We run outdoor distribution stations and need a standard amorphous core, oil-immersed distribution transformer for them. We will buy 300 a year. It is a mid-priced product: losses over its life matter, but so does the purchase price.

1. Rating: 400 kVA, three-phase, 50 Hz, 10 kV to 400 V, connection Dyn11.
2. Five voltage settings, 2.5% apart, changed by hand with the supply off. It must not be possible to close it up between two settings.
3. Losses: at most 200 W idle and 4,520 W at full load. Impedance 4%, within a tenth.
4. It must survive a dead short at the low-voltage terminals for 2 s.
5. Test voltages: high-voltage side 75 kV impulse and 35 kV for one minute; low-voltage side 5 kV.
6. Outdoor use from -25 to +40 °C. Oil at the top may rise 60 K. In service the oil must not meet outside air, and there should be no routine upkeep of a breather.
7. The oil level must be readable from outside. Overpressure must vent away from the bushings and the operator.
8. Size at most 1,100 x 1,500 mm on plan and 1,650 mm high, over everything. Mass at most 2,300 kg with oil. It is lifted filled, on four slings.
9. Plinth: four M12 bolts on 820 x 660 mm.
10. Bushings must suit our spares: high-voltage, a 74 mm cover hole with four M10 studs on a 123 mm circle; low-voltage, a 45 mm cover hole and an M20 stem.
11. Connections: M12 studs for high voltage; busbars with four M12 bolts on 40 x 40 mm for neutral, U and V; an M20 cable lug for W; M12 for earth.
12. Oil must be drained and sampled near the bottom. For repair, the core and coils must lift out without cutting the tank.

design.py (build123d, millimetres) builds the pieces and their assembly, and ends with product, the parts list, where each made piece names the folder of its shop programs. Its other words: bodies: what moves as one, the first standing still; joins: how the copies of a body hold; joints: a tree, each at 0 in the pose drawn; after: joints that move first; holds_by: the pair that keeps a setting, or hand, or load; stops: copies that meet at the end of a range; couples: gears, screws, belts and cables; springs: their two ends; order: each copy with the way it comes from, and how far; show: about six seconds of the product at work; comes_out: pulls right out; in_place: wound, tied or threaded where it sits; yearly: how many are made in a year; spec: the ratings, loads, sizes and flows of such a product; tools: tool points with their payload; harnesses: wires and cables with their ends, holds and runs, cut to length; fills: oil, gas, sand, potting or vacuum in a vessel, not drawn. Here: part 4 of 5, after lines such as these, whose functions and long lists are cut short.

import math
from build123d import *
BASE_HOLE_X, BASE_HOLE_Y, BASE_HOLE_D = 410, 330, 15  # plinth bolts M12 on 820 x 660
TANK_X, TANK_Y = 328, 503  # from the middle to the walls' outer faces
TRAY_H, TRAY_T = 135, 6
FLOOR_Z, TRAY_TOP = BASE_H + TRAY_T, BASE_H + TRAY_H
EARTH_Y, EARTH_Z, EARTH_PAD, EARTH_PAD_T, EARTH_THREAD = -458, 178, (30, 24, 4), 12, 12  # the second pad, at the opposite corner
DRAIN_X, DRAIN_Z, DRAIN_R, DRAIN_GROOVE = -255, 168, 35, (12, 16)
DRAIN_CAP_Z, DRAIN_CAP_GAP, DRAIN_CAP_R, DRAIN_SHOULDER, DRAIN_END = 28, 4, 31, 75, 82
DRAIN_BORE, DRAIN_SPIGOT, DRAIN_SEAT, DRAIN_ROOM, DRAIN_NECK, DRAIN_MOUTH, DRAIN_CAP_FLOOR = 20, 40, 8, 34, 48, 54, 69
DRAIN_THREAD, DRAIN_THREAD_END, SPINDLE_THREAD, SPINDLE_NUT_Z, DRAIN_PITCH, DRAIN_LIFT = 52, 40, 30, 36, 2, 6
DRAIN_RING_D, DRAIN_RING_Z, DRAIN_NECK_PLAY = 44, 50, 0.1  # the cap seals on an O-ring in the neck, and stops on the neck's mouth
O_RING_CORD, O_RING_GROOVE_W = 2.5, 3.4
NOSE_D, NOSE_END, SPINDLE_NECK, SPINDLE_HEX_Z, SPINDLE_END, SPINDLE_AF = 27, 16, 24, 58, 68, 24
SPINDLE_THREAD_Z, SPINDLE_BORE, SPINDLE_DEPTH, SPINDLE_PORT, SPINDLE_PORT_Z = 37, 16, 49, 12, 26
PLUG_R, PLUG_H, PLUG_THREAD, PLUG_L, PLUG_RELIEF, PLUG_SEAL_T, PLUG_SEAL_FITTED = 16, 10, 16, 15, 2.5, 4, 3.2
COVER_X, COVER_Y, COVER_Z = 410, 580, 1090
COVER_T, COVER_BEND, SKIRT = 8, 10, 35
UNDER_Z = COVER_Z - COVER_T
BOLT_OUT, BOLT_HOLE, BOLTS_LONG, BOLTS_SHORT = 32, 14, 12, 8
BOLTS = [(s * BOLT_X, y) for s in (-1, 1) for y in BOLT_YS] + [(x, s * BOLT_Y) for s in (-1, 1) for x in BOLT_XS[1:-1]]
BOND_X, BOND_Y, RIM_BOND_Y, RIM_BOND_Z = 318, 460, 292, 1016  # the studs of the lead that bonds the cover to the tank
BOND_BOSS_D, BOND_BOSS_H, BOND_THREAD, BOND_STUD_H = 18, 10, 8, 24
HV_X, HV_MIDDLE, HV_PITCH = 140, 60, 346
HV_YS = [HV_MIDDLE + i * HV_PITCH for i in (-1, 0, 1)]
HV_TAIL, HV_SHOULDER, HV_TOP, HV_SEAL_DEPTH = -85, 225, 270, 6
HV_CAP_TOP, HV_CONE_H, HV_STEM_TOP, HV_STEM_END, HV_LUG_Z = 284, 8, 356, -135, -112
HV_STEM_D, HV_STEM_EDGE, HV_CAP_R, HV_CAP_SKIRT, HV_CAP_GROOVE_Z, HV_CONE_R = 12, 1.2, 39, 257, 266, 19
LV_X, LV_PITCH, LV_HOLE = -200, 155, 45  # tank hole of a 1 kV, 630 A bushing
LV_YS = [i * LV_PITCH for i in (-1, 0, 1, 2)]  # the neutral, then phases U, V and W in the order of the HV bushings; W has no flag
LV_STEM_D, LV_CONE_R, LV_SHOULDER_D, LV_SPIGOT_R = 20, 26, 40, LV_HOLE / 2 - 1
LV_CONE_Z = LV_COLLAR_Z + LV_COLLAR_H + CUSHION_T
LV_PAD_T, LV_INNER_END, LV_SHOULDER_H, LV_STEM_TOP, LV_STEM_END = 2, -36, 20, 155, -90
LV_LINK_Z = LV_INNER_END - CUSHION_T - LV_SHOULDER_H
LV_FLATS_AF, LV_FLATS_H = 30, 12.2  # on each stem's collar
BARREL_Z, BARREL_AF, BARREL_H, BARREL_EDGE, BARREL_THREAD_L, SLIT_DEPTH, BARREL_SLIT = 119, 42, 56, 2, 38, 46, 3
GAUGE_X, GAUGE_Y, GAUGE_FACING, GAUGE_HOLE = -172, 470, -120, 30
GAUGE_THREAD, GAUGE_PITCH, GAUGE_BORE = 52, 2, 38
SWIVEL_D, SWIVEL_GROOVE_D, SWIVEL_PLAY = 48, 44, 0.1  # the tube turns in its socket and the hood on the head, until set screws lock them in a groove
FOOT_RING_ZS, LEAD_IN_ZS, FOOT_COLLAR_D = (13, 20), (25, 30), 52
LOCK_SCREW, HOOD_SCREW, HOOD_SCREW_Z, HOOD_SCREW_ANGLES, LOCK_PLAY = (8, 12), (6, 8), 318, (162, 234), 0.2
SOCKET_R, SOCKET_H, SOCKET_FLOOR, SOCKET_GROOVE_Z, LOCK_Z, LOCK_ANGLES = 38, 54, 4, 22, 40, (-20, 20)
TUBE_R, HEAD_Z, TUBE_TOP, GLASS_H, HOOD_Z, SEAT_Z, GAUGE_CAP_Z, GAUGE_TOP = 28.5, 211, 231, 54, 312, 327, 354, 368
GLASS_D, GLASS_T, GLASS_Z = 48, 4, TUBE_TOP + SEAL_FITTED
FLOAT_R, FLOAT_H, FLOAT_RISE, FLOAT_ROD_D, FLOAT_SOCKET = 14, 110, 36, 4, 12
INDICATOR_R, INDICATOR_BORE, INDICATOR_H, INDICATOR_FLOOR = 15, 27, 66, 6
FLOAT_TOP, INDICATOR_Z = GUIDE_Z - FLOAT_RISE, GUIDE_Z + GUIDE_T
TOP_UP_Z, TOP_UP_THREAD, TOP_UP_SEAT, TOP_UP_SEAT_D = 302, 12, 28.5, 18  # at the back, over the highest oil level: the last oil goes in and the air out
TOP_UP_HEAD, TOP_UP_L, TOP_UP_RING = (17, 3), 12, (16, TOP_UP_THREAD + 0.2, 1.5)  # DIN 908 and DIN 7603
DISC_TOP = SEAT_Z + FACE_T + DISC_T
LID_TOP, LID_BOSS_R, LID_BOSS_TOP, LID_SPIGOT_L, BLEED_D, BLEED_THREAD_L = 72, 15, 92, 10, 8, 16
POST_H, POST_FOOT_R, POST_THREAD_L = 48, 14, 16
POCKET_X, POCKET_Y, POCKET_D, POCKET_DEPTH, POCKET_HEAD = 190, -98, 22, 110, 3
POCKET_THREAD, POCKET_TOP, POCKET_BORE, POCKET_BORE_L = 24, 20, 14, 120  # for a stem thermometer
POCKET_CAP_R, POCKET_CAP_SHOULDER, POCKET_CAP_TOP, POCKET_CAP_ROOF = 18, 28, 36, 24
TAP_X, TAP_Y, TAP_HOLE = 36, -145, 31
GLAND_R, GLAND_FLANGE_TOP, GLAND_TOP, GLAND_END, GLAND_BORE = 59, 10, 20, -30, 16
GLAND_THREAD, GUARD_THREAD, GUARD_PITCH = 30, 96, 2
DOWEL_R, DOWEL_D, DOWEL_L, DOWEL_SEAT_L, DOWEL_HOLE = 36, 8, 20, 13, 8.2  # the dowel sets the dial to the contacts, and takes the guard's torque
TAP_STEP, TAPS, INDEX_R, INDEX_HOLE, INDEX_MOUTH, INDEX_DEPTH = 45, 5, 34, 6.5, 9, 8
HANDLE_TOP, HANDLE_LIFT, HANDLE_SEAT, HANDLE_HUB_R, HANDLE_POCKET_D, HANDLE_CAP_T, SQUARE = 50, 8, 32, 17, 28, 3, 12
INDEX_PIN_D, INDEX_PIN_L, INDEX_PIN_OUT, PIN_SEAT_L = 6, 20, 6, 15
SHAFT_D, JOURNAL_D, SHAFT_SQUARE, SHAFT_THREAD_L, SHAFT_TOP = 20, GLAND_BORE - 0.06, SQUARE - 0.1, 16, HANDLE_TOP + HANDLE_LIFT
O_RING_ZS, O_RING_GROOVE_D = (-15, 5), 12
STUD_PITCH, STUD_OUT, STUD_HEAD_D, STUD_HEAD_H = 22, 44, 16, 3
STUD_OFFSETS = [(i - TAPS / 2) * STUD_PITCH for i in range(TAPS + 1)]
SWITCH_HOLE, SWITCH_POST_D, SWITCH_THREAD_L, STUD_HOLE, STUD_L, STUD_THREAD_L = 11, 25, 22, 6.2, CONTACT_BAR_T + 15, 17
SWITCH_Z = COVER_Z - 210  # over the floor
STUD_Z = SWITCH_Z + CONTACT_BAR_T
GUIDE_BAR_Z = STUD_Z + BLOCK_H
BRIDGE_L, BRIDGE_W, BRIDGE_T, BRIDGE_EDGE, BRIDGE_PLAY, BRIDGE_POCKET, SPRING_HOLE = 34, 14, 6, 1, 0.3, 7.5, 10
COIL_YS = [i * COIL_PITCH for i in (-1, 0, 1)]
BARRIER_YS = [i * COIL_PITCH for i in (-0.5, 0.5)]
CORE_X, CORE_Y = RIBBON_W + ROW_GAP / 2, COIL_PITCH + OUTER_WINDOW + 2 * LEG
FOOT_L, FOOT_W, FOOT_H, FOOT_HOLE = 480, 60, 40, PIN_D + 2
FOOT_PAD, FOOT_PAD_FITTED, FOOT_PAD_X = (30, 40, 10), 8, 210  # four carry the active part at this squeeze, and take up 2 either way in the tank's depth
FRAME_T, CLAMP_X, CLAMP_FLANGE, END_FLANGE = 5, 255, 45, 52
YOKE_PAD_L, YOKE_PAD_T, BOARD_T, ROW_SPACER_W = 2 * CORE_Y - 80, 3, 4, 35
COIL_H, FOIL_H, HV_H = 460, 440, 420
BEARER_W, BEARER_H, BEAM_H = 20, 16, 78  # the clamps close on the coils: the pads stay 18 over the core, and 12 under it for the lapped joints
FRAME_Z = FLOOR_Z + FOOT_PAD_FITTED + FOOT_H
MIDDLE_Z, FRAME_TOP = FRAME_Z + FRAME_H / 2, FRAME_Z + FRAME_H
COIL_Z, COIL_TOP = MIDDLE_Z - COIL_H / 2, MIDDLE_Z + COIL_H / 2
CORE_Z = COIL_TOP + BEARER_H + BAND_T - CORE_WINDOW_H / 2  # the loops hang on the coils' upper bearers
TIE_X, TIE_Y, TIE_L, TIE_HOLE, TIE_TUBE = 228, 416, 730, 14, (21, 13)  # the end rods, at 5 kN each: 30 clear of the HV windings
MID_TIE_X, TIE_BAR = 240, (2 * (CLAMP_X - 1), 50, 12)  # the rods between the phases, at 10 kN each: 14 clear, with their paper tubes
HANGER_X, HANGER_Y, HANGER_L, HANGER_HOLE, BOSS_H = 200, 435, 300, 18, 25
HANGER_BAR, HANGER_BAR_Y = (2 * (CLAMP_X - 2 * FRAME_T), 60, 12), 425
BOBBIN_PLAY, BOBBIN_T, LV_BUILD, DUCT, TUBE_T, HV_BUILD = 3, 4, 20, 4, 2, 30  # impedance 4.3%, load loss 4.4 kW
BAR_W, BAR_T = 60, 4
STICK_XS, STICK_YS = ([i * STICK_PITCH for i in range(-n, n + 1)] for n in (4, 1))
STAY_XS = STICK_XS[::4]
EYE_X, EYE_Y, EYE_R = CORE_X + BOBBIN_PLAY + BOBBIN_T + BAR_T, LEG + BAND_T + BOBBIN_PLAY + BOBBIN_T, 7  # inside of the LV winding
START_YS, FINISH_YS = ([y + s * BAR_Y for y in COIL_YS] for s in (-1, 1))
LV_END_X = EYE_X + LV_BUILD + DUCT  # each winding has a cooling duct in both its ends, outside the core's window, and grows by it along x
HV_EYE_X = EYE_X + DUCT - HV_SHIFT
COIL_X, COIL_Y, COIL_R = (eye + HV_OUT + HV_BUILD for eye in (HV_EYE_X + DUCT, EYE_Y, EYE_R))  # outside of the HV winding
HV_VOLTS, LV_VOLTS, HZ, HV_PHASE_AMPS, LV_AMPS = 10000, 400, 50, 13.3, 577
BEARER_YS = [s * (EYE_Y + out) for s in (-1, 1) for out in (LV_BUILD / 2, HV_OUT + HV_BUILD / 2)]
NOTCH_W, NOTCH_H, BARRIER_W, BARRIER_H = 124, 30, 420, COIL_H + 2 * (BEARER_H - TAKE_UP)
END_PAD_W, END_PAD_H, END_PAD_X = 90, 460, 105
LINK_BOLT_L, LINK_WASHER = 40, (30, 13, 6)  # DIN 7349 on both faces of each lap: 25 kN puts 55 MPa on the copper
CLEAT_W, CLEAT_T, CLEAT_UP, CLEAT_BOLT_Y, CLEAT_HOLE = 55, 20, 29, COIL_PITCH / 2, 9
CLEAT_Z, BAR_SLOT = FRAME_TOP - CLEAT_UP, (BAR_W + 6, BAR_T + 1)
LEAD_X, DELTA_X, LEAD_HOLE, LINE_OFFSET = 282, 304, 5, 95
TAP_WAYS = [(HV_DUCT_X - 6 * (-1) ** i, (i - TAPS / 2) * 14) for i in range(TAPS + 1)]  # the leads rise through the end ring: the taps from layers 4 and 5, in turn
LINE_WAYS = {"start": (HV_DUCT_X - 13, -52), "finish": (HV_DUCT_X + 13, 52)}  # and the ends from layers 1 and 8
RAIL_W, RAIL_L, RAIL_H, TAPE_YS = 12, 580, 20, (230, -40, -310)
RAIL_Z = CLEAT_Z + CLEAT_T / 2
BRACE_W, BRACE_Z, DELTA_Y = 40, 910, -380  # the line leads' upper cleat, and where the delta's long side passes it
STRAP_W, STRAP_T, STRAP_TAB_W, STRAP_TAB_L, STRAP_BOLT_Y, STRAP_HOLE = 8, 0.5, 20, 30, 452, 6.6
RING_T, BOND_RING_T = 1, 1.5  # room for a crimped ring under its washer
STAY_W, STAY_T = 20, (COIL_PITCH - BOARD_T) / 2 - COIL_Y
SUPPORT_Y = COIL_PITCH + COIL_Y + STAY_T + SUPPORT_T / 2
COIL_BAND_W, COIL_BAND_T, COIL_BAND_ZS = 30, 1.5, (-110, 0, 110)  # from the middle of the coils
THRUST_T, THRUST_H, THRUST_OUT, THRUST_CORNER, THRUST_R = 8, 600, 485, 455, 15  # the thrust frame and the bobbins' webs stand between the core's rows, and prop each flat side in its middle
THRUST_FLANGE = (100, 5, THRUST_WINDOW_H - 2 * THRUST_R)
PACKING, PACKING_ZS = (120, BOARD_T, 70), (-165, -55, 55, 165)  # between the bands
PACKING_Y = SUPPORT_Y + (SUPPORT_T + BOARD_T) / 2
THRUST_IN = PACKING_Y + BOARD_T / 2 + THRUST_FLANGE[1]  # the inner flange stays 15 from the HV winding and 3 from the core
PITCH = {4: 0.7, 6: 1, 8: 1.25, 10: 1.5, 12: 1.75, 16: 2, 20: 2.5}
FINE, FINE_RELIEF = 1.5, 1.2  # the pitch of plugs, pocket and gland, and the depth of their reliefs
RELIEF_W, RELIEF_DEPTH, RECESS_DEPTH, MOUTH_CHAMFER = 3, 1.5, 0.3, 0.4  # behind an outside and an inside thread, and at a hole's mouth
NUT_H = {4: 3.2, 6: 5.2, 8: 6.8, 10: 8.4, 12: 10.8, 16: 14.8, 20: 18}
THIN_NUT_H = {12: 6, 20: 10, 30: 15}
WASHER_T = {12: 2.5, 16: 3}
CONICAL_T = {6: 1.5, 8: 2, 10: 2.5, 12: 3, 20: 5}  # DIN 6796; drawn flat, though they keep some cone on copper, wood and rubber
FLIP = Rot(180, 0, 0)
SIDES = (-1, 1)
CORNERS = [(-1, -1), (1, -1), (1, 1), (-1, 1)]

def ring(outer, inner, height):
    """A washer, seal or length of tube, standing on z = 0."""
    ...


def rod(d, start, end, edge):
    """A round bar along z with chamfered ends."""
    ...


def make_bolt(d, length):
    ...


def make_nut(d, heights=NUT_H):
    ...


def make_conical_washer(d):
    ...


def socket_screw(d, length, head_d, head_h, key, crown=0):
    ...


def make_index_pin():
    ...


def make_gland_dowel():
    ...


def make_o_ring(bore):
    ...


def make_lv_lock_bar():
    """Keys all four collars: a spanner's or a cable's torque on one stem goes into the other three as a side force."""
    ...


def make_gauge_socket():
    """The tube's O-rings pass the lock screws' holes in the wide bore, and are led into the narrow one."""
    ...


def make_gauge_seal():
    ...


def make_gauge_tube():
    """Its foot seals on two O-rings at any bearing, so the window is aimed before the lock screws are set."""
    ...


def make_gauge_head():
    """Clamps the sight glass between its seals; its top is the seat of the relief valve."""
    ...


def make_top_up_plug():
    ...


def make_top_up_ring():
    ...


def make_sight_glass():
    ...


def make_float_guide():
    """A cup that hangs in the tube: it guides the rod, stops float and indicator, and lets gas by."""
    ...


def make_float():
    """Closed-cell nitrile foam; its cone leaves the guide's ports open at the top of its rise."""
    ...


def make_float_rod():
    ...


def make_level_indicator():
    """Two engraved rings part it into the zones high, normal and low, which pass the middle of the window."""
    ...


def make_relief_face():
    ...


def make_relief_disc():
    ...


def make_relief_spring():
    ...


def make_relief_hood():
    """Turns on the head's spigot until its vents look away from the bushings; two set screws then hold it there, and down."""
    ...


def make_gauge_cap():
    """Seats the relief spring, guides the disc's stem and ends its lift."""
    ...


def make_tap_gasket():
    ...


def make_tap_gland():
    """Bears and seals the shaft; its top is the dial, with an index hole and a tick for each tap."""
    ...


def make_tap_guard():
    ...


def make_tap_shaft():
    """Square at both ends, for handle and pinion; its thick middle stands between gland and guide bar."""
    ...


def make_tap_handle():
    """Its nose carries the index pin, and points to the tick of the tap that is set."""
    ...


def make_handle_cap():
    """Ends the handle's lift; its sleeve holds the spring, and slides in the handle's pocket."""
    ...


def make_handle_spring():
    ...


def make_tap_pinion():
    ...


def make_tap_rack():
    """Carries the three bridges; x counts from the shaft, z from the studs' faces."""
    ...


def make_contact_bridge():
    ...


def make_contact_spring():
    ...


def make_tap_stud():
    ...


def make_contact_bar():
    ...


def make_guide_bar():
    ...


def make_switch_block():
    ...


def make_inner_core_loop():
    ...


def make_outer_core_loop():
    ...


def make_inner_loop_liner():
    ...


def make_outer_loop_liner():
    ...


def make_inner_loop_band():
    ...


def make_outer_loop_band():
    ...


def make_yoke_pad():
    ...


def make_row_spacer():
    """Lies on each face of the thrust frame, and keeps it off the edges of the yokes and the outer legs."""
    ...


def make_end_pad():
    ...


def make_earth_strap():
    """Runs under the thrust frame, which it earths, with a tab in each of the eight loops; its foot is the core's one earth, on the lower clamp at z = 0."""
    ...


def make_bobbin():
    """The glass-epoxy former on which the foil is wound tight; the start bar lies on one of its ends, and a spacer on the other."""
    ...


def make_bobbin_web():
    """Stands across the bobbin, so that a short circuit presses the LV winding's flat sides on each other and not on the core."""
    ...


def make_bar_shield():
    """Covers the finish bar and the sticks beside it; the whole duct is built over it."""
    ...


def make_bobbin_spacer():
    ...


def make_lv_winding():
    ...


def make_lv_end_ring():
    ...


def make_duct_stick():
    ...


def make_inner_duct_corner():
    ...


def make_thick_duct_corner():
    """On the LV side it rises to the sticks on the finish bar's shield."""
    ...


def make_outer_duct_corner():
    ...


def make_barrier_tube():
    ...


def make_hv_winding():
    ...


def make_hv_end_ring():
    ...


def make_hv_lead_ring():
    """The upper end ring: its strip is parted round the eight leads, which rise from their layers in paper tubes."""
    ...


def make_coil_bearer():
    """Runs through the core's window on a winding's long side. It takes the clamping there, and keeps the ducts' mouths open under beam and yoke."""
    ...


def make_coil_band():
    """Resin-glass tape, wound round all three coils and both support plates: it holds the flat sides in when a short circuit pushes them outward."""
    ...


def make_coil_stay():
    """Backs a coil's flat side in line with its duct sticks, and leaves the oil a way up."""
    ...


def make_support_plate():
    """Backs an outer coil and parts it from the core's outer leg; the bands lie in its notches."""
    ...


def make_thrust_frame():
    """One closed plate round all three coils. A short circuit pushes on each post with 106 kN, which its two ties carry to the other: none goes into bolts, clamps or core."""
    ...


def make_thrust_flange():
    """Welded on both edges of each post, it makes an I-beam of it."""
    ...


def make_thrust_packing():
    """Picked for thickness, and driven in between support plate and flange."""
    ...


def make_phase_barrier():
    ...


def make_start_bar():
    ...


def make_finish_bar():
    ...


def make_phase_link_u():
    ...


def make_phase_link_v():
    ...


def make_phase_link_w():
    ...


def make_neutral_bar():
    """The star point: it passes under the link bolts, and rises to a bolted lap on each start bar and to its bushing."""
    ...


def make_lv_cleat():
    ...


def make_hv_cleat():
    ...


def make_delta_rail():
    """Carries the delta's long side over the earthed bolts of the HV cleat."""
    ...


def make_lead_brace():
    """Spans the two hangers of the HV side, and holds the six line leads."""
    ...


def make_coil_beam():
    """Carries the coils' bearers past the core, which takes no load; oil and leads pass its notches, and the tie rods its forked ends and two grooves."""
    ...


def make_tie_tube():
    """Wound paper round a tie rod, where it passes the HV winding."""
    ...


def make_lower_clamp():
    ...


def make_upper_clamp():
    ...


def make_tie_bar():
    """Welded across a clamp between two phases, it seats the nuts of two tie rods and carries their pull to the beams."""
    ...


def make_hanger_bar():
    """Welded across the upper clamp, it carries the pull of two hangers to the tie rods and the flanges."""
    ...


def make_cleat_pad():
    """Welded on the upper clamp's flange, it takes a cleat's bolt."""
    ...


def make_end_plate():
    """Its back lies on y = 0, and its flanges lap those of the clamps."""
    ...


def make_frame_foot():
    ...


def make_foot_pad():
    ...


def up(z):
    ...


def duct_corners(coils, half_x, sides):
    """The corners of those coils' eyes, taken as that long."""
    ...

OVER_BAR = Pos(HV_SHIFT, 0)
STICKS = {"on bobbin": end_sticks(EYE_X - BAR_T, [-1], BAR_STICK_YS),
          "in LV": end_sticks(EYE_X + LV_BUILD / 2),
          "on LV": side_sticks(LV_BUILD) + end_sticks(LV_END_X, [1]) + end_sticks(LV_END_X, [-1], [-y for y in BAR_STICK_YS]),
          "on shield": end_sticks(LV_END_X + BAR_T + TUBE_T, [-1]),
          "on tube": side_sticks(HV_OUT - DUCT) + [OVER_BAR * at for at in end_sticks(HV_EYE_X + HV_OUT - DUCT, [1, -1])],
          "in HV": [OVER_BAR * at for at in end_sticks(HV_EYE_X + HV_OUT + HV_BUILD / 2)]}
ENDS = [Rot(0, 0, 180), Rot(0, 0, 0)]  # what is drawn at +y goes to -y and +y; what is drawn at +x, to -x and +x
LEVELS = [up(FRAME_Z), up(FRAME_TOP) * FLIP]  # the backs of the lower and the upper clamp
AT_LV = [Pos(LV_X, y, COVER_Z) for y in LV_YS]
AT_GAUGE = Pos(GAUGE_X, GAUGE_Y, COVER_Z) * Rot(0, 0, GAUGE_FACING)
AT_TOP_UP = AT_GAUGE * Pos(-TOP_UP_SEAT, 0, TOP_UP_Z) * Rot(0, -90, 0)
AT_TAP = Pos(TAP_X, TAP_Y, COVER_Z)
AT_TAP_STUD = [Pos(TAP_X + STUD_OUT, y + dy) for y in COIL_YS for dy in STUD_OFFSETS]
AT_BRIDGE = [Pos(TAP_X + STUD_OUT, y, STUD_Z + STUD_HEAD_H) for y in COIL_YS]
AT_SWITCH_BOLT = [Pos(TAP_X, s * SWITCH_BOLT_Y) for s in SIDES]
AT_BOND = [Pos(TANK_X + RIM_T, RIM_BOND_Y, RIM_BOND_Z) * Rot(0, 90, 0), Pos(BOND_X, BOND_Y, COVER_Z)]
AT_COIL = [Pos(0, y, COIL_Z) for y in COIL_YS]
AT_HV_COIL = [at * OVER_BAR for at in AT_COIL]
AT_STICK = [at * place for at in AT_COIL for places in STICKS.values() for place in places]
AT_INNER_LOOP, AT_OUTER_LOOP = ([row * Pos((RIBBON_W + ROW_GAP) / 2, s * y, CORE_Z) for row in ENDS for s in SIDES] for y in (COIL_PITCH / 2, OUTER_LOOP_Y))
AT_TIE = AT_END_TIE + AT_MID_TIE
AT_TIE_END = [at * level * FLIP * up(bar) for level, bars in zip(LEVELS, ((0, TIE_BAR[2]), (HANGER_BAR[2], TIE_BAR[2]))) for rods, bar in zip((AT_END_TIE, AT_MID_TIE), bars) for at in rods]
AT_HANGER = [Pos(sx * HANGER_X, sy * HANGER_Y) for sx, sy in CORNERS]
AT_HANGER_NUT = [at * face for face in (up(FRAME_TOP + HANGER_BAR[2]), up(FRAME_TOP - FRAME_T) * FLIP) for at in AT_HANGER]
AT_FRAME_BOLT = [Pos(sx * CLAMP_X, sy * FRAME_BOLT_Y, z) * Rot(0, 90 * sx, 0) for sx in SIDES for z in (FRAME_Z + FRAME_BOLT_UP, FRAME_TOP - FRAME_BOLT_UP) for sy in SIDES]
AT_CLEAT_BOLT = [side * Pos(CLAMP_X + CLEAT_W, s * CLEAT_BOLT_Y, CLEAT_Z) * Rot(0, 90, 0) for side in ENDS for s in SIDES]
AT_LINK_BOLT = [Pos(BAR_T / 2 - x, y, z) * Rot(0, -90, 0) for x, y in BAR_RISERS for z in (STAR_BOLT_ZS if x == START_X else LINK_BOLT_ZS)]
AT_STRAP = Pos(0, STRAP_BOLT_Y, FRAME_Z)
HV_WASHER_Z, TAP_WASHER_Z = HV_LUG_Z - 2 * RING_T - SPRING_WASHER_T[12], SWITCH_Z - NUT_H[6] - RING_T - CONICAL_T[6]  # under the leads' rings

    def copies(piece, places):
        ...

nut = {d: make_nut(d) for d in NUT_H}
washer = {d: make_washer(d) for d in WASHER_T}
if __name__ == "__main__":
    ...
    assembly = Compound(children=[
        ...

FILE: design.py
        Pos(LV_X, (LV_YS[0] + LV_YS[-1]) / 2, COVER_Z + LV_LINK_Z + LV_SHOULDER_H - LV_FLATS_H) * make_lv_lock_bar(),  # LV lock bar-1
        *copies(nut[20], [at * up(LV_LINK_Z - BAR_T - CONICAL_T[20]) * FLIP for at in AT_LV]),  # LV link nut
        # oil gauge and relief valve
        AT_GAUGE * make_gauge_socket(),  # Gauge socket-1
        *copies(make_gauge_seal(), [AT_GAUGE * up(z) for z in (TUBE_TOP, GLASS_Z + GLASS_H)]),  # Gauge seal
        AT_GAUGE * make_gauge_tube(),  # Gauge tube-1
        *copies(make_o_ring(SWIVEL_GROOVE_D), [AT_GAUGE * up(z) for z in FOOT_RING_ZS]),  # Gauge O-ring
        *copies(socket_screw(*LOCK_SCREW, 0, 0, 4), [AT_GAUGE * Rot(0, 0, a) * Pos(SWIVEL_D / 2 + LOCK_SCREW[1], 0, LOCK_Z) * Rot(0, 90, 0) for a in LOCK_ANGLES]),  # Gauge lock screw
        AT_GAUGE * make_float_guide(),  # Float guide-1
        AT_GAUGE * up(FLOAT_TOP) * make_float(),  # Float-1
        AT_GAUGE * make_float_rod(),  # Float rod-1
        AT_GAUGE * up(INDICATOR_Z) * make_level_indicator(),  # Level indicator-1
        AT_GAUGE * up(INDICATOR_Z + INDICATOR_FLOOR) * nut[FLOAT_ROD_D],  # Indicator lock nut-1
        AT_GAUGE * up(GLASS_Z) * make_sight_glass(),  # Sight glass-1
        AT_GAUGE * make_gauge_head(),  # Gauge head-1
        AT_TOP_UP * make_top_up_ring(),  # Top-up ring-1
        AT_TOP_UP * up(TOP_UP_RING[2]) * make_top_up_plug(),  # Top-up plug-1
        AT_GAUGE * up(SEAT_Z) * make_relief_face(),  # Relief face-1
        AT_GAUGE * make_relief_disc(),  # Relief disc-1
        AT_GAUGE * up(DISC_TOP) * make_relief_spring(),  # Relief spring-1
        AT_GAUGE * make_relief_hood(),  # Relief hood-1
        *copies(socket_screw(*HOOD_SCREW, 0, 0, 3), [AT_GAUGE * Rot(0, 0, a) * Pos(SWIVEL_GROOVE_D / 2 + HOOD_SCREW[1], 0, HOOD_SCREW_Z) * Rot(0, 90, 0) for a in HOOD_SCREW_ANGLES]),  # Hood lock screw
        AT_GAUGE * make_gauge_cap(),  # Gauge cap-1
        # tap changer
        AT_TAP * make_tap_gasket(),  # Tap gasket-1
        AT_TAP * make_tap_gland(),  # Tap gland-1
        AT_TAP * Pos(0, DOWEL_R, -COVER_T) * make_gland_dowel(),  # Gland dowel-1
        AT_TAP * up(-COVER_T) * FLIP * make_nut(30, THIN_NUT_H),  # Gland nut-1
        AT_TAP * make_tap_shaft(),  # Tap shaft-1
        *copies(make_o_ring(O_RING_GROOVE_D), [AT_TAP * up(z) for z in O_RING_ZS]),  # Shaft O-ring
        AT_TAP * make_tap_handle(),  # Tap handle-1
        AT_TAP * Pos(0, -INDEX_R, GLAND_TOP - INDEX_PIN_OUT) * make_index_pin(),  # Index pin-1
        AT_TAP * up(HANDLE_SEAT) * make_handle_spring(),  # Handle spring-1
        AT_TAP * up(SHAFT_TOP) * make_handle_cap(),  # Handle cap-1
        AT_TAP * up(SHAFT_TOP + HANDLE_CAP_T) * make_conical_washer(6),  # Handle washer-1
        AT_TAP * up(SHAFT_TOP + HANDLE_CAP_T + CONICAL_T[6]) * make_bolt(6, 16),  # Handle screw-1
        AT_TAP * make_tap_guard(),  # Tap guard-1
        Pos(TAP_X, 0, GUIDE_BAR_Z) * make_guide_bar(),  # Guide bar-1
        Pos(TAP_X, TAP_Y, STUD_Z) * make_tap_pinion(),  # Tap pinion-1
        Pos(TAP_X, 0, STUD_Z + STUD_HEAD_H) * make_tap_rack(),  # Tap rack-1
        *copies(make_contact_bridge(), AT_BRIDGE),  # Contact bridge
        *copies(make_contact_spring(), [at * up(BRIDGE_T) for at in AT_BRIDGE]),  # Contact spring
        *copies(make_switch_block(), [at * up(STUD_Z) for at in AT_SWITCH_BOLT]),  # Switch block
        Pos(TAP_X, 0, SWITCH_Z) * make_contact_bar(),  # Contact bar-1
        *copies(make_tap_stud(), [at * up(STUD_Z) for at in AT_TAP_STUD]),  # Tap stud
        *copies(nut[6], [at * up(z) * FLIP for z in (SWITCH_Z, TAP_WASHER_Z) for at in AT_TAP_STUD]),  # Tap nut
        *copies(make_conical_washer(6), [at * up(TAP_WASHER_Z) for at in AT_TAP_STUD]),  # Tap conical washer
        *copies(make_conical_washer(10), [at * up(SWITCH_Z) * FLIP for at in AT_SWITCH_BOLT]),  # Switch washer
        *copies(make_bolt(10, 80), [at * up(SWITCH_Z - CONICAL_T[10]) * FLIP for at in AT_SWITCH_BOLT]),  # Switch bolt
        # core
        *copies(make_inner_core_loop(), AT_INNER_LOOP),  # Inner core loop
        *copies(make_inner_loop_liner(), AT_INNER_LOOP),  # Inner loop liner
        *copies(make_inner_loop_band(), AT_INNER_LOOP),  # Inner loop band
        *copies(make_outer_core_loop(), AT_OUTER_LOOP),  # Outer core loop
        *copies(make_outer_loop_liner(), AT_OUTER_LOOP),  # Outer loop liner
        *copies(make_outer_loop_band(), AT_OUTER_LOOP),  # Outer loop band
        *copies(make_yoke_pad(), [level * up(FRAME_T) for level in LEVELS]),  # Yoke pad
        *copies(make_row_spacer(), [row * Pos(THRUST_T / 2, 0, CORE_Z) for row in ENDS]),  # Row spacer
        *copies(make_end_pad(), [end * Pos(s * END_PAD_X, CORE_Y + BOARD_T / 2, MIDDLE_Z - END_PAD_H / 2) for end in ENDS for s in SIDES]),  # End pad
        up(FRAME_Z + FRAME_T) * make_earth_strap(),  # Earth strap-1
        AT_STRAP * FLIP * make_bolt(6, 16),  # Earth strap bolt-1
        AT_STRAP * up(FRAME_T + STRAP_T) * make_conical_washer(6),  # Earth strap washer-1
        AT_STRAP * up(FRAME_T + STRAP_T + CONICAL_T[6]) * nut[6],  # Earth strap nut-1
        # coils
        *copies(make_bobbin(), AT_COIL),  # Bobbin
        *copies(make_bobbin_web(), AT_COIL),  # Bobbin web
        *copies(make_bobbin_spacer(), [at * Pos(EYE_X - BAR_T / 2, 0) for at in AT_COIL]),  # Bobbin spacer
        *copies(make_lv_winding(), [at * up((COIL_H - FOIL_H) / 2) for at in AT_COIL]),  # LV winding
        *copies(make_lv_end_ring(), [at * up(z) for at in AT_COIL for z in (0, (COIL_H + FOIL_H) / 2)]),  # LV end ring
        *copies(make_duct_stick(), AT_STICK),  # Duct stick
        *copies(make_inner_duct_corner(), duct_corners(AT_COIL, EYE_X + DUCT, [1])),  # Inner duct corner
        *copies(make_thick_duct_corner(), duct_corners(AT_COIL, EYE_X + DUCT, [-1])),  # Thick duct corner
        *copies(make_outer_duct_corner(), duct_corners(AT_HV_COIL, HV_EYE_X, SIDES)),  # Outer duct corner
        *copies(make_bar_shield(), [at * Pos(-LV_END_X - BAR_T - TUBE_T / 2, 0) for at in AT_COIL]),  # Bar shield
        *copies(make_barrier_tube(), AT_HV_COIL),  # Barrier tube
        *copies(make_hv_winding(), [at * up((COIL_H - HV_H) / 2) for at in AT_HV_COIL]),  # HV winding
        *copies(make_hv_end_ring(), AT_HV_COIL),  # HV end ring
        *copies(make_hv_lead_ring(), [at * up((COIL_H + HV_H) / 2) for at in AT_HV_COIL]),  # HV lead ring
        *copies(make_coil_bearer(), [at * Pos(0, y, z) for at in AT_COIL for z in (-BEARER_H, COIL_H) for y in BEARER_YS]),  # Coil bearer
        *copies(make_coil_band(), [OVER_BAR * up(MIDDLE_Z + z) for z in COIL_BAND_ZS]),  # Coil band
        *copies(make_phase_barrier(), [OVER_BAR * Pos(0, y, MIDDLE_Z - BARRIER_H / 2) for y in BARRIER_YS]),  # Phase barrier
        *copies(make_support_plate(), [OVER_BAR * Pos(0, s * SUPPORT_Y, MIDDLE_Z) for s in SIDES]),  # Support plate
        up(CORE_Z) * make_thrust_frame(),  # Thrust frame-1
        *copies(make_thrust_flange(), [end * Pos(0, y + s * THRUST_FLANGE[1] / 2, CORE_Z - THRUST_FLANGE[2] / 2) for end in ENDS for y, s in zip((THRUST_IN, THRUST_OUT), SIDES)]),  # Thrust flange
        *copies(make_thrust_packing(), [end * Pos(0, PACKING_Y, MIDDLE_Z + z - PACKING[2] / 2) for end in ENDS for z in PACKING_ZS]),  # Thrust packing
        *copies(make_coil_stay(), [at * Pos(x, s * (COIL_Y + STAY_T / 2)) for at in AT_COIL for s in SIDES for x in STAY_XS]),  # Coil stay
        # LV bars and cleats
        *copies(make_start_bar(), [Pos(0, y) for y in START_YS]),  # Start bar
        *copies(make_finish_bar(), [Pos(0, y) for y in FINISH_YS]),  # Finish bar
        Pos(0, FINISH_YS[0]) * make_phase_link_u(),  # Phase link U-1
        Pos(0, FINISH_YS[1]) * make_phase_link_v(),  # Phase link V-1
        Pos(0, FINISH_YS[2]) * make_phase_link_w(),  # Phase link W-1
        Pos(0, 0) * make_neutral_bar(),  # Neutral bar-1
        *copies(ring(*LINK_WASHER), [at * face * up(BAR_T) for face in (Pos(), FLIP) for at in AT_LINK_BOLT]),  # Link washer
        *copies(make_bolt(12, LINK_BOLT_L), [at * up(BAR_T + LINK_WASHER[2]) for at in AT_LINK_BOLT]),  # Link bolt
        *copies(make_conical_washer(12), [at * FLIP * up(BAR_T + LINK_WASHER[2]) for at in AT_LINK_BOLT]),  # Link conical washer
        *copies(nut[12], [at * FLIP * up(BAR_T + LINK_WASHER[2] + CONICAL_T[12]) for at in AT_LINK_BOLT]),  # Link nut
        ENDS[0] * Pos(CLAMP_X, 0, CLEAT_Z) * make_lv_cleat(),  # LV cleat-1
        Pos(CLAMP_X, 0, CLEAT_Z) * make_hv_cleat(),  # HV cleat-1
        Pos(DELTA_X, TAPE_YS[1], RAIL_Z) * make_delta_rail(),  # Delta rail-1
        *copies(make_conical_washer(8), AT_CLEAT_BOLT),  # Cleat washer
        *copies(make_bolt(8, 60), [at * up(CONICAL_T[8]) for at in AT_CLEAT_BOLT]),  # Cleat bolt
        Pos(HANGER_X, 0, BRACE_Z) * make_lead_brace(),  # Lead brace-1
        *copies(nut[16], [Pos(HANGER_X, s * HANGER_Y, BRACE_Z) * face * up(CLEAT_T / 2) for face in (Pos(), FLIP) for s in SIDES]),  # Brace nut
        # frame
        *copies(make_frame_foot(), [end * Pos(0, BASE_HOLE_Y, FRAME_Z - FOOT_H) for end in ENDS]),  # Frame foot
        *copies(make_foot_pad(), [Pos(sx * FOOT_PAD_X, sy * BASE_HOLE_Y, FLOOR_Z) for sx, sy in CORNERS]),  # Foot pad
        LEVELS[0] * make_lower_clamp(),  # Lower clamp-1
        LEVELS[1] * make_upper_clamp(),  # Upper clamp-1
        *copies(make_hanger_bar(), [end * Pos(0, HANGER_BAR_Y, FRAME_TOP) for end in ENDS]),  # Hanger bar
        *copies(make_tie_bar(), [level * Pos(0, y, -TIE_BAR[2]) for level in LEVELS for y in BARRIER_YS]),  # Tie bar
        *copies(make_cleat_pad(), [at * up(-CLEAT_W) for at in AT_CLEAT_BOLT]),  # Cleat pad
        *copies(make_coil_beam(), [level * side * up(FRAME_T) for level in LEVELS for side in ENDS]),  # Coil beam
        *copies(make_end_plate(), [end * Pos(0, CORE_Y + BOARD_T + FRAME_T, MIDDLE_Z) for end in ENDS]),  # End plate
        *copies(make_conical_washer(10), [at * up(FRAME_T) for at in AT_FRAME_BOLT]),  # Frame washer
        *copies(make_bolt(10, 25), [at * up(FRAME_T + CONICAL_T[10]) for at in AT_FRAME_BOLT]),  # Frame bolt
        *copies(nut[10], [at * FLIP * up(FRAME_T) for at in AT_FRAME_BOLT]),  # Frame nut
        *copies(rod(12, -TIE_L, 0, 0.6), [at * up(MIDDLE_Z + TIE_L / 2) for at in AT_TIE]),  # Tie rod
        *copies(make_tie_tube(), [at * up(COIL_Z - BEARER_H) for at in AT_TIE]),  # Tie tube
        *copies(make_conical_washer(12), AT_TIE_END),  # Tie washer
        *copies(nut[12], [at * up(CONICAL_T[12]) for at in AT_TIE_END]),  # Tie nut
        *copies(make_nut(12, THIN_NUT_H), [at * up(CONICAL_T[12] + NUT_H[12]) for at in AT_TIE_END]),  # Tie lock nut
        *copies(rod(16, -HANGER_L, 0, 0.6), [at * up(UNDER_Z - 2) for at in AT_HANGER]),  # Hanger rod
        *copies(washer[16], AT_HANGER_NUT),  # Hanger washer
        *copies(nut[16], [at * up(WASHER_T[16]) for at in AT_HANGER_NUT]),  # Hanger nut
    ])


# ================================================================ product
STEEL, ALUMINIUM, BRASS, COPPER, NITRILE = "mild steel S235", "aluminium 6061-T6", "brass C360", "copper ETP", "rubber NBR"
CORE_STEEL, SPRING_WIRE, LAMINATE, WOOD, PAPER = "grain-oriented electrical steel", "stainless steel 304", "phenolic laminate", "densified wood", "insulation winding"
GREY, GAUGE_GREY, GLAZE, BOARD = "#c2cbcb paint", "#9db2af paint", "#240b09 glaze", "#c9a46a plastic"
YELLOW, GREEN, TEAL, RED = "#e8bc28", "#0e7044", "#2c6a68", "#d4484a"
GLASS_EPOXY = "G10 laminate"
STAINLESS = "stainless steel"  # the fasteners that stand in the weather and carry no current
HV_CAPS = ["Yellow HV cap-1", "Green HV cap-1", "Red HV cap-1"]
LV_COLLARS = ["Brown LV collar-1", "Yellow LV collar-1", "Green LV collar-1", "Red LV collar-1"]
PHASES = "UVW"

ABOVE, BELOW, LV_SIDE, HV_SIDE, FRONT, BACK = [0, 0, 1], [0, 0, -1], [-1, 0, 0], [1, 0, 0], [0, -1, 0], [0, 1, 0]
TAP_AXIS, GAUGE_AXIS, DRAIN_AXIS = [TAP_X, TAP_Y, COVER_Z], [GAUGE_X, GAUGE_Y, COVER_Z], [DRAIN_X, -TANK_Y - TRAY_T, DRAIN_Z]
GUARD_OFF, CAP_OFF = 360 * 64 // GUARD_PITCH, 360 * 64 // DRAIN_PITCH
DRAIN_OPEN, SPINDLE_OFF = 360 * DRAIN_LIFT // DRAIN_PITCH, 360 * 50 // DRAIN_PITCH
N_BOLTS, N_TIES, N_LAP_BOLTS = len(BOLTS), len(AT_TIE), len(AT_LINK_BOLT)
LONG_WALLS = ["Long fin wall-1", "Deep fin wall-1"]
BOLT_ROWS = [(0, BOLTS_LONG, LV_SIDE), (BOLTS_LONG, BOLTS_LONG, HV_SIDE), (2 * BOLTS_LONG, BOLTS_SHORT - 2, FRONT), (N_BOLTS - BOLTS_SHORT + 2, BOLTS_SHORT - 2, BACK)]
BRIDGES = [(f"bridge {PHASES[i]}", f"Contact bridge-{i + 1}", list(at.position)) for i, at in enumerate(AT_BRIDGE)]  # each floats in its pocket of the rack
STAYED = [("Support plate-1", {0: BACK}), ("Phase barrier-1", {1: FRONT, 2: BACK}), ("Phase barrier-2", {3: FRONT, 4: BACK}), ("Support plate-2", {5: FRONT})]  # each with its rows of stays
HV_LEAD = "6 mm2 brown PTFE"
TAP_RISES, LINE_RISES = (131, 118, 127, 116, 129, 120), {"start": 149, "finish": 126}  # free lengths from the winding to the cleat


def made(material, finish, *names, **more):
    return {name: {"folder": name.lower().replace(" ", "_"), "material": material, "finish": finish, **more} for name in names}


def bought(size, *names, **more):
    return {name: {"bought": size, **more} for name in names}


def male(d, pitch, start, end):
    return {"male": True, "d": d, "pitch": pitch, "from": [0, 0, start], "to": [0, 0, end]}


def female(d, pitch, start, end):
    return {**male(d, pitch, start, end), "male": False}


def each(name, count, skip=0):
    return [f"{name}-{skip + i + 1}" for i in range(count)]


def put(names, way, travel):
    return {"put": [names] if isinstance(names, str) else names, "from": way, "travel": travel}


def lead_in(names, *path):
    return {"put": [names] if isinstance(names, str) else names, "path": list(path)}


def joined(how, base, *names):
    return [[name, base, how] for name in names]


def toward(degrees):
    return [math.cos(math.radians(degrees)), math.sin(math.radians(degrees)), 0]


def over(axis, height):
    return [axis[0], axis[1], axis[2] + height]


def stays(row):
    return each("Coil stay", len(STAY_XS), row * len(STAY_XS))


def packings(end):
    return each("Thrust packing", len(PACKING_ZS), end * len(PACKING_ZS))


def coil_sticks(i):
    """A coil's duct sticks, by where they lie."""
    count = len(AT_STICK) // len(AT_COIL)
    names = iter(each("Duct stick", count, count * i))
    return {duct: [next(names) for _ in places] for duct, places in STICKS.items()}


def coil_corners(i):
    """A coil's duct corners, by where they lie, from the LV side's on."""
    return {"on LV": each("Thick duct corner", 2, 2 * i) + each("Inner duct corner", 2, 2 * i), "on tube": each("Outer duct corner", 4, 4 * i)}


def coil_bearers(i, end):
    """The bearers of a coil's lower (0) or upper (1) end; they lie on LV and HV in turn."""
    return each("Coil bearer", len(BEARER_YS), len(BEARER_YS) * (2 * i + end))


def coil_joins(i):
    """The cured resin paper bonds each coil into one block."""
    n, sticks, corners = i + 1, coil_sticks(i), coil_corners(i)
    return [*joined("glue", f"Bobbin-{n}", f"Bobbin web-{n}", f"Bobbin spacer-{n}", f"LV winding-{n}", *sticks["on bobbin"]),
            *joined("weld", f"LV winding-{n}", f"Start bar-{n}", f"Finish bar-{n}"),
            *joined("glue", f"LV winding-{n}", *each("LV end ring", 2, 2 * i), *sticks["in LV"], *sticks["on LV"], *corners["on LV"]),
            *joined("glue", f"Bar shield-{n}", f"Finish bar-{n}", *sticks["on shield"]),
            *joined("glue", f"Barrier tube-{n}", *sticks["on LV"][:2 * len(STICK_XS)], *sticks["on shield"], *sticks["on tube"], *corners["on tube"]),
            *joined("glue", f"HV winding-{n}", f"HV end ring-{n}", f"HV lead ring-{n}", *sticks["on tube"], *sticks["in HV"], *stays(2 * i), *stays(2 * i + 1)),
            *[join for end, hv_ring in enumerate(("HV end ring", "HV lead ring")) for join in (
                *joined("glue", f"LV end ring-{2 * i + end + 1}", *coil_bearers(i, end)[::2]), *joined("glue", f"{hv_ring}-{n}", *coil_bearers(i, end)[1::2]))]]


def coil_group(i):
    def all_round(duct):
        names, side, end = sticks[duct], len(STICK_XS), 2 * len(STICK_XS) + len(STICK_YS)
        rows = ((names[:side], FRONT), (names[side:2 * side], BACK), (names[2 * side:end], HV_SIDE), (names[end:], LV_SIDE), (corners[duct][:2], LV_SIDE), (corners[duct][2:], HV_SIDE))
        return [put(row, way, 40) for row, way in rows]

    def wound(*names):
        return {"put": list(names), "in_place": "wound"}

    n, sticks, corners = i + 1, coil_sticks(i), coil_corners(i)
    # Each bar is welded to the foil's end on the winder's welding table, clear of the coil, and then wound in.
    # The sticks of the end ducts are laid in as the turns go over them, not pushed in afterwards
    return {"group": f"coil {PHASES[i]}", "steps": [
        {"put": [f"Bobbin-{n}"]}, put(f"Bobbin spacer-{n}", HV_SIDE, 20), put([f"Start bar-{n}", *sticks["on bobbin"]], LV_SIDE, 20), wound(f"LV winding-{n}"), put(f"Finish bar-{n}", LV_SIDE, 100),
        wound(*each("LV end ring", 2, 2 * i)), put(sticks["in LV"], BELOW, 470), *all_round("on LV"), put(f"Bar shield-{n}", LV_SIDE, 100), put(sticks["on shield"], LV_SIDE, 100),
        wound(f"Barrier tube-{n}"), *all_round("on tube"), wound(f"HV winding-{n}"), wound(f"HV end ring-{n}", f"HV lead ring-{n}"), put(sticks["in HV"], BELOW, 470),
        put(f"Bobbin web-{n}", BELOW, 470), put(coil_bearers(i, 0), BELOW, 20), put(coil_bearers(i, 1), ABOVE, 240)]}


def laced(row):
    """A row's loops go through the coils with their lower yokes open; liner, ribbon and band are closed in turn, with nothing yet under them."""
    return [{"put": [name], "in_place": "opened"} for size in ("Inner", "Outer") for part in ("loop liner", "core loop", "loop band") for name in each(f"{size} {part}", 2, 2 * row)]


def hv_bushing_group(i):
    """The top nut stands backed off, and the washer under it lies free, until the station's lug is fitted."""
    n = i + 1
    return {"group": f"HV bushing {PHASES[i]}", "steps": [
        {"put": [f"HV stem-{n}"]}, put(f"HV stem collar-{n}", ABOVE, 160), put(f"HV collar washer-{n}", ABOVE, 160), put(f"HV stem tube-{n}", BELOW, 360), put(f"HV porcelain-{n}", ABOVE, 460),
        put([f"HV stem seal-{n}", f"HV cap washer-{n}"], ABOVE, 110), put(HV_CAPS[i], ABOVE, 110), put(f"HV thrust cone-{n}", ABOVE, 90), put(f"HV nut-{n}", ABOVE, 70), put(f"HV conical washer-{n}", ABOVE, 70),
        put(f"HV nut-{n + 3}", ABOVE, 20), put(f"HV nut-{n + 6}", BELOW, 50)]}


def hv_lead(name, net, phase, offset, lead_way, rise, terminal, way, tapes=()):
    """A sleeved lead: out of the winding's top through the end ring, so far to the cleat, and along that way to a ring terminal."""
    (x, dy), y = lead_way, COIL_YS[phase]
    holds = {f"tape {i + 1}": {"by": "tape", "on": "Delta rail-1", "at": [DELTA_X, at, RAIL_Z + RAIL_H + LEAD_HOLE / 2], "along": FRONT} for i, at in enumerate(tapes)}
    holds["cleat"] = {"by": "HV cleat-1", "at": [LEAD_X, y + offset, CLEAT_Z], "along": ABOVE}  # crepe paper wedges it in the hole
    if "brace" in way:
        holds["brace"] = {"by": "Lead brace-1", "at": [HANGER_X, DELTA_Y if tapes else y + offset, BRACE_Z], "along": ABOVE}
    coil = {"on": f"HV winding-{phase + 1}", "by": "lead", "at": [x, y + dy, MIDDLE_Z + HV_H / 2], "out": ABOVE}  # it is brazed to its turn as the layer is wound
    under_beam = [[x, y + dy, COIL_TOP + 12], [LEAD_X, y + (2 * dy + offset) / 3, COIL_TOP + 20], [LEAD_X, y + offset, COIL_TOP + 46]]
    return {"name": f"Lead {name}", "after": "@cover", "holds": holds,
            "ends": {"coil": coil, "ring": {**terminal, "row": BELOW, "fitted_in_place": True}},
            "runs": [{"via": ["coil", rise, *under_beam, "cleat", *way, "ring"], "cover": "brown sleeve", "dressed": True}],
            "wires": [[net, "coil.1", "ring.1", HV_LEAD, HV_PHASE_AMPS]]}


def tap_lead(phase, tap):
    y, z, net = COIL_YS[phase] + STUD_OFFSETS[tap], SWITCH_Z - NUT_H[6], f"{PHASES[phase]} tap {tap + 1}"
    terminal = {"on": f"Tap stud-{phase * len(STUD_OFFSETS) + tap + 1}", "by": "ring M6", "at": [TAP_X + STUD_OUT, y, z], "out": HV_SIDE}
    return hv_lead(net, net, phase, STUD_OFFSETS[tap], TAP_WAYS[tap], TAP_RISES[tap], terminal, [253, [LEAD_X - 5, y, z - 35], [LEAD_X - 55, y, z]])


def line_lead(phase, end, heading, way, tapes=()):
    """The delta: a winding starts at its own bushing and finishes at the next."""
    bushing, offset = (phase, -LINE_OFFSET) if end == "start" else ((phase + 1) % 3, LINE_OFFSET)
    z = COVER_Z + HV_LUG_Z - (0 if end == "start" else RING_T)
    terminal = {"on": f"HV stem-{bushing + 1}", "by": "ring M12", "at": [HV_X, HV_YS[bushing], z], "out": toward(heading)}
    y = COIL_YS[phase] + offset
    over_clamp = [] if tapes else [175, [LEAD_X, y, FRAME_TOP + 28], [HANGER_X, y, BRACE_Z - 30], "brace"]
    return hv_lead(f"{PHASES[phase]} {end}", f"line {PHASES[bushing]}", phase, offset, LINE_WAYS[end], LINE_RISES[end], terminal, over_clamp + way, tapes)


def cover_bond():
    """Earths the cover, and the frame that hangs from it, past the gasket and the paint."""
    rim, cover = (list((at * up(BOND_BOSS_H)).position) for at in AT_BOND)
    way = [[BOND_X, 395, cover[2]], [COVER_X + 18, 385, cover[2]], [COVER_X + 18, 370, RIM_BOND_Z + 10], [rim[0] + 4, 350, RIM_BOND_Z]]
    return {"name": "Cover bond", "after": "Bolt cap-1",
            "ends": {"cover": {"on": "Earth stud-2", "by": "ring M8", "at": cover, "out": FRONT, "row": ABOVE},
                     "tank": {"on": "Earth stud-1", "by": "ring M8", "at": rim, "out": BACK, "row": HV_SIDE}},
            "runs": [{"via": ["cover", 343, *way, "tank"], "cover": "green sleeve", "dressed": True}],
            "wires": [["PE", "cover.1", "tank.1", "16 mm2 green-yellow"]]}


product = {
    "name": "Amorphous core oil-immersed distribution transformer, 400 kVA 10/0.4 kV",
    "yearly": 300,
    "pieces": {
        # tank and cover
        **made(STEEL, GREY, "Tray", "Tray end", "Tray drain end", "Base channel", "Base gusset", "Locating pin", "Long fin rod", "Short fin rod", "Corner strip", "Long rim", "Short rim",
               "Long tray rib", "Short tray rib", "Long fin strap", "Short fin strap", "Long stop bar", "Short stop bar", "Long inner stop", "Short inner stop",
               "Lashing hook", "Cover", "Cover rib", "Rib foot", "Lifting lug", "Filler neck"),
        **made(STEEL, GREY, "Hanger boss", threads=[female(16, PITCH[16], 0, BOSS_H)]),
        **made(STEEL, GREY, "Switch post", threads=[female(10, PITCH[10], 0, SWITCH_THREAD_L)]),
        **made(STEEL, GREY, "Filler post", threads=[female(8, PITCH[8], POST_H - POST_THREAD_L, POST_H)]),
        **made("structural steel S355", GREY, "Long fin wall", "Deep fin wall", "Short fin wall"),  # cold-rolled, with a yield of 355 MPa: the year's extremes put up to 265 on it, and a fault that lifts the relief leaves the fins bulged
        **made("cast steel", GREY, "Cover corner"),
        **made("stainless steel 304", GREY, "Flux break"),
        **made("stainless steel 304", "#d8c870 paint", "Earth pad", threads=[female(EARTH_THREAD, PITCH[EARTH_THREAD], 0, EARTH_PAD_T)]),
        **made("stainless steel 304", "steel", "Earth stud", threads=[male(BOND_THREAD, PITCH[BOND_THREAD], BOND_BOSS_H + RELIEF_W, BOND_STUD_H)]),
        **made(NITRILE, "black rubber", "Cover gasket", "Drain face", "Plug seal", "Filler gasket", "HV stem seal", "Gauge seal", "Relief face", "Tap gasket"),
        **made(NITRILE, "light grey rubber", "HV gasket", "LV gasket", "LV stem seal"),
        **bought("ISO4017 M12x60", "Cover bolt", finish=STAINLESS),
        **bought("ISO7089 M12", "Cover washer", finish=STAINLESS),
        **bought("ISO4032 M12", "Cover nut", finish=STAINLESS),
        **bought("ISO4032 M8", "Earth stud nut", finish=STAINLESS),
        **bought("spring lock washer DIN 127, 8", "Earth stud washer", material="stainless steel 304", finish="steel", grams=1.6),
        **bought("push-on protective cap for a hexagon 18 across flats", "Bolt cap", material="LDPE", finish="#d4d8d8 plastic", grams=2.5),
        # drain, filler and thermometer pocket
        **made(STEEL, GREY, "Drain body", threads=[male(DRAIN_THREAD, DRAIN_PITCH, DRAIN_CAP_Z, DRAIN_THREAD_END), female(SPINDLE_THREAD, DRAIN_PITCH, SPINDLE_NUT_Z, DRAIN_MOUTH)]),
        **made(BRASS, "brass", "Drain spindle", threads=[male(SPINDLE_THREAD, DRAIN_PITCH, SPINDLE_THREAD_Z, SPINDLE_HEX_Z)]),
        **made(ALUMINIUM, GREY, "Drain cap", threads=[female(DRAIN_THREAD, DRAIN_PITCH, DRAIN_CAP_Z, DRAIN_THREAD_END), female(PLUG_THREAD, FINE, DRAIN_CAP_FLOOR, DRAIN_END)]),
        **bought(f"ORING {DRAIN_RING_D}x{O_RING_CORD}", "Drain O-ring"),
        **made(BRASS, "nickel", "Plug", threads=[male(PLUG_THREAD, FINE, -PLUG_L, -PLUG_RELIEF)]),
        **made(ALUMINIUM, "aluminium", "Filler lid", threads=[female(PLUG_THREAD, FINE, LID_BOSS_TOP - BLEED_THREAD_L, LID_BOSS_TOP)]),
        **made(ALUMINIUM, f"{GREEN} paint", "Filler dog"),
        **bought("ISO7380 M8x50", "Dog screw", finish=STAINLESS),
        **made(STEEL, GREY, "Thermometer pocket", threads=[male(POCKET_THREAD, FINE, POCKET_HEAD + RELIEF_W, POCKET_TOP)]),
        **made(ALUMINIUM, f"{GREEN} paint", "Pocket cap", threads=[female(POCKET_THREAD, FINE, POCKET_HEAD, POCKET_CAP_ROOF - RELIEF_W)]),
        # bushings
        **made("porcelain", GLAZE, "HV porcelain", "LV porcelain", "LV inner porcelain"),
        **made(BRASS, "nickel", "HV stem", threads=[male(HV_STEM_D, PITCH[HV_STEM_D], *ends) for ends in ((HV_CAP_TOP, HV_STEM_TOP), (HV_STEM_END, HV_TAIL - 5))]),
        **made(BRASS, "brass", "HV stem collar"),
        **made(PAPER, BOARD, "HV stem tube"),
        **bought("ISO4032 M12", "HV nut", material=BRASS, finish="nickel"),
        **made(BRASS, "nickel", "HV thrust cone", "LV thrust cone"),
        **made(ALUMINIUM, f"{YELLOW} paint", "Yellow HV cap", folder="hv_cap"),
        **made(ALUMINIUM, f"{TEAL} paint", "Green HV cap", folder="hv_cap"),
        **made(ALUMINIUM, f"{RED} paint", "Red HV cap", folder="hv_cap"),
        **made(ALUMINIUM, f"{YELLOW} paint", "Yellow claw", folder="claw"),
        **made(ALUMINIUM, "black paint", "Black claw", folder="claw"),
        **bought("weld stud M10x65", "Claw stud", material="stainless steel 304", finish=STAINLESS, grams=40, threads=[male(10, 1.5, 8, 65)]),
        **bought("ISO4032 M10", "Claw nut", finish=STAINLESS),
        **bought("serrated conical safety washer VS 12, 13 x 18 x 1.5", "HV spring washer", material="stainless steel 304", finish="steel", grams=1.3),
        **made("porcelain", GLAZE, "Brown LV collar", folder="lv_collar"),
        **made("porcelain", f"{YELLOW} glaze", "Yellow LV collar", folder="lv_collar"),
        **made("porcelain", f"{TEAL} glaze", "Green LV collar", folder="lv_collar"),
        **made("porcelain", f"{RED} glaze", "Red LV collar", folder="lv_collar"),
        **made(COPPER, "tin", "LV stem", threads=[male(LV_STEM_D, PITCH[LV_STEM_D], *ends) for ends in ((LV_CONE_Z, LV_STEM_TOP), (LV_STEM_END, LV_INNER_END + 4))]),
        **made(COPPER, "tin", "LV stem collar", threads=[female(LV_STEM_D, PITCH[LV_STEM_D], 0, LV_SHOULDER_H)]),
        **made("brass CW617N", "tin", "Terminal flag", "Lug clamp", threads=[female(LV_STEM_D, PITCH[LV_STEM_D], 0, BARREL_THREAD_L)]),
        **made("pressboard", BOARD, "LV inner pad"),
        **made("vulcanised fibre", "#8a8d8d plastic", "HV collar washer", "HV cap washer", "LV fibre washer"),
        **made(GLASS_EPOXY, "light grey plastic", "LV foot ring", "LV collar ring"),
        **made(GLASS_EPOXY, "#a9b86e plastic", "LV lock bar"),
        **made(COPPER, "tin", "LV contact washer"),
        **bought("ISO4035 M20", "LV top nut", material=BRASS, finish="tin"),
        **bought("ISO4032 M20", "LV link nut"),
        **bought("conical spring washer DIN 6796, 20", "LV conical washer", material="stainless steel 304", finish="steel", grams=48),
        **bought("ISO4762 M6x20", "Pinch screw", finish=STAINLESS),
        # oil gauge and relief valve
        **made(STEEL, GAUGE_GREY, "Gauge socket"),
        **made(ALUMINIUM, GAUGE_GREY, "Gauge tube", threads=[male(GAUGE_THREAD, GAUGE_PITCH, HEAD_Z + RELIEF_W, TUBE_TOP)]),
        **made(ALUMINIUM, GAUGE_GREY, "Gauge head", threads=[female(GAUGE_THREAD, GAUGE_PITCH, HEAD_Z, TUBE_TOP),
                                                             {**female(TOP_UP_THREAD, FINE, 0, 0), "from": [-TOP_UP_SEAT, 0, TOP_UP_Z], "to": [-GAUGE_BORE / 2, 0, TOP_UP_Z]}]),
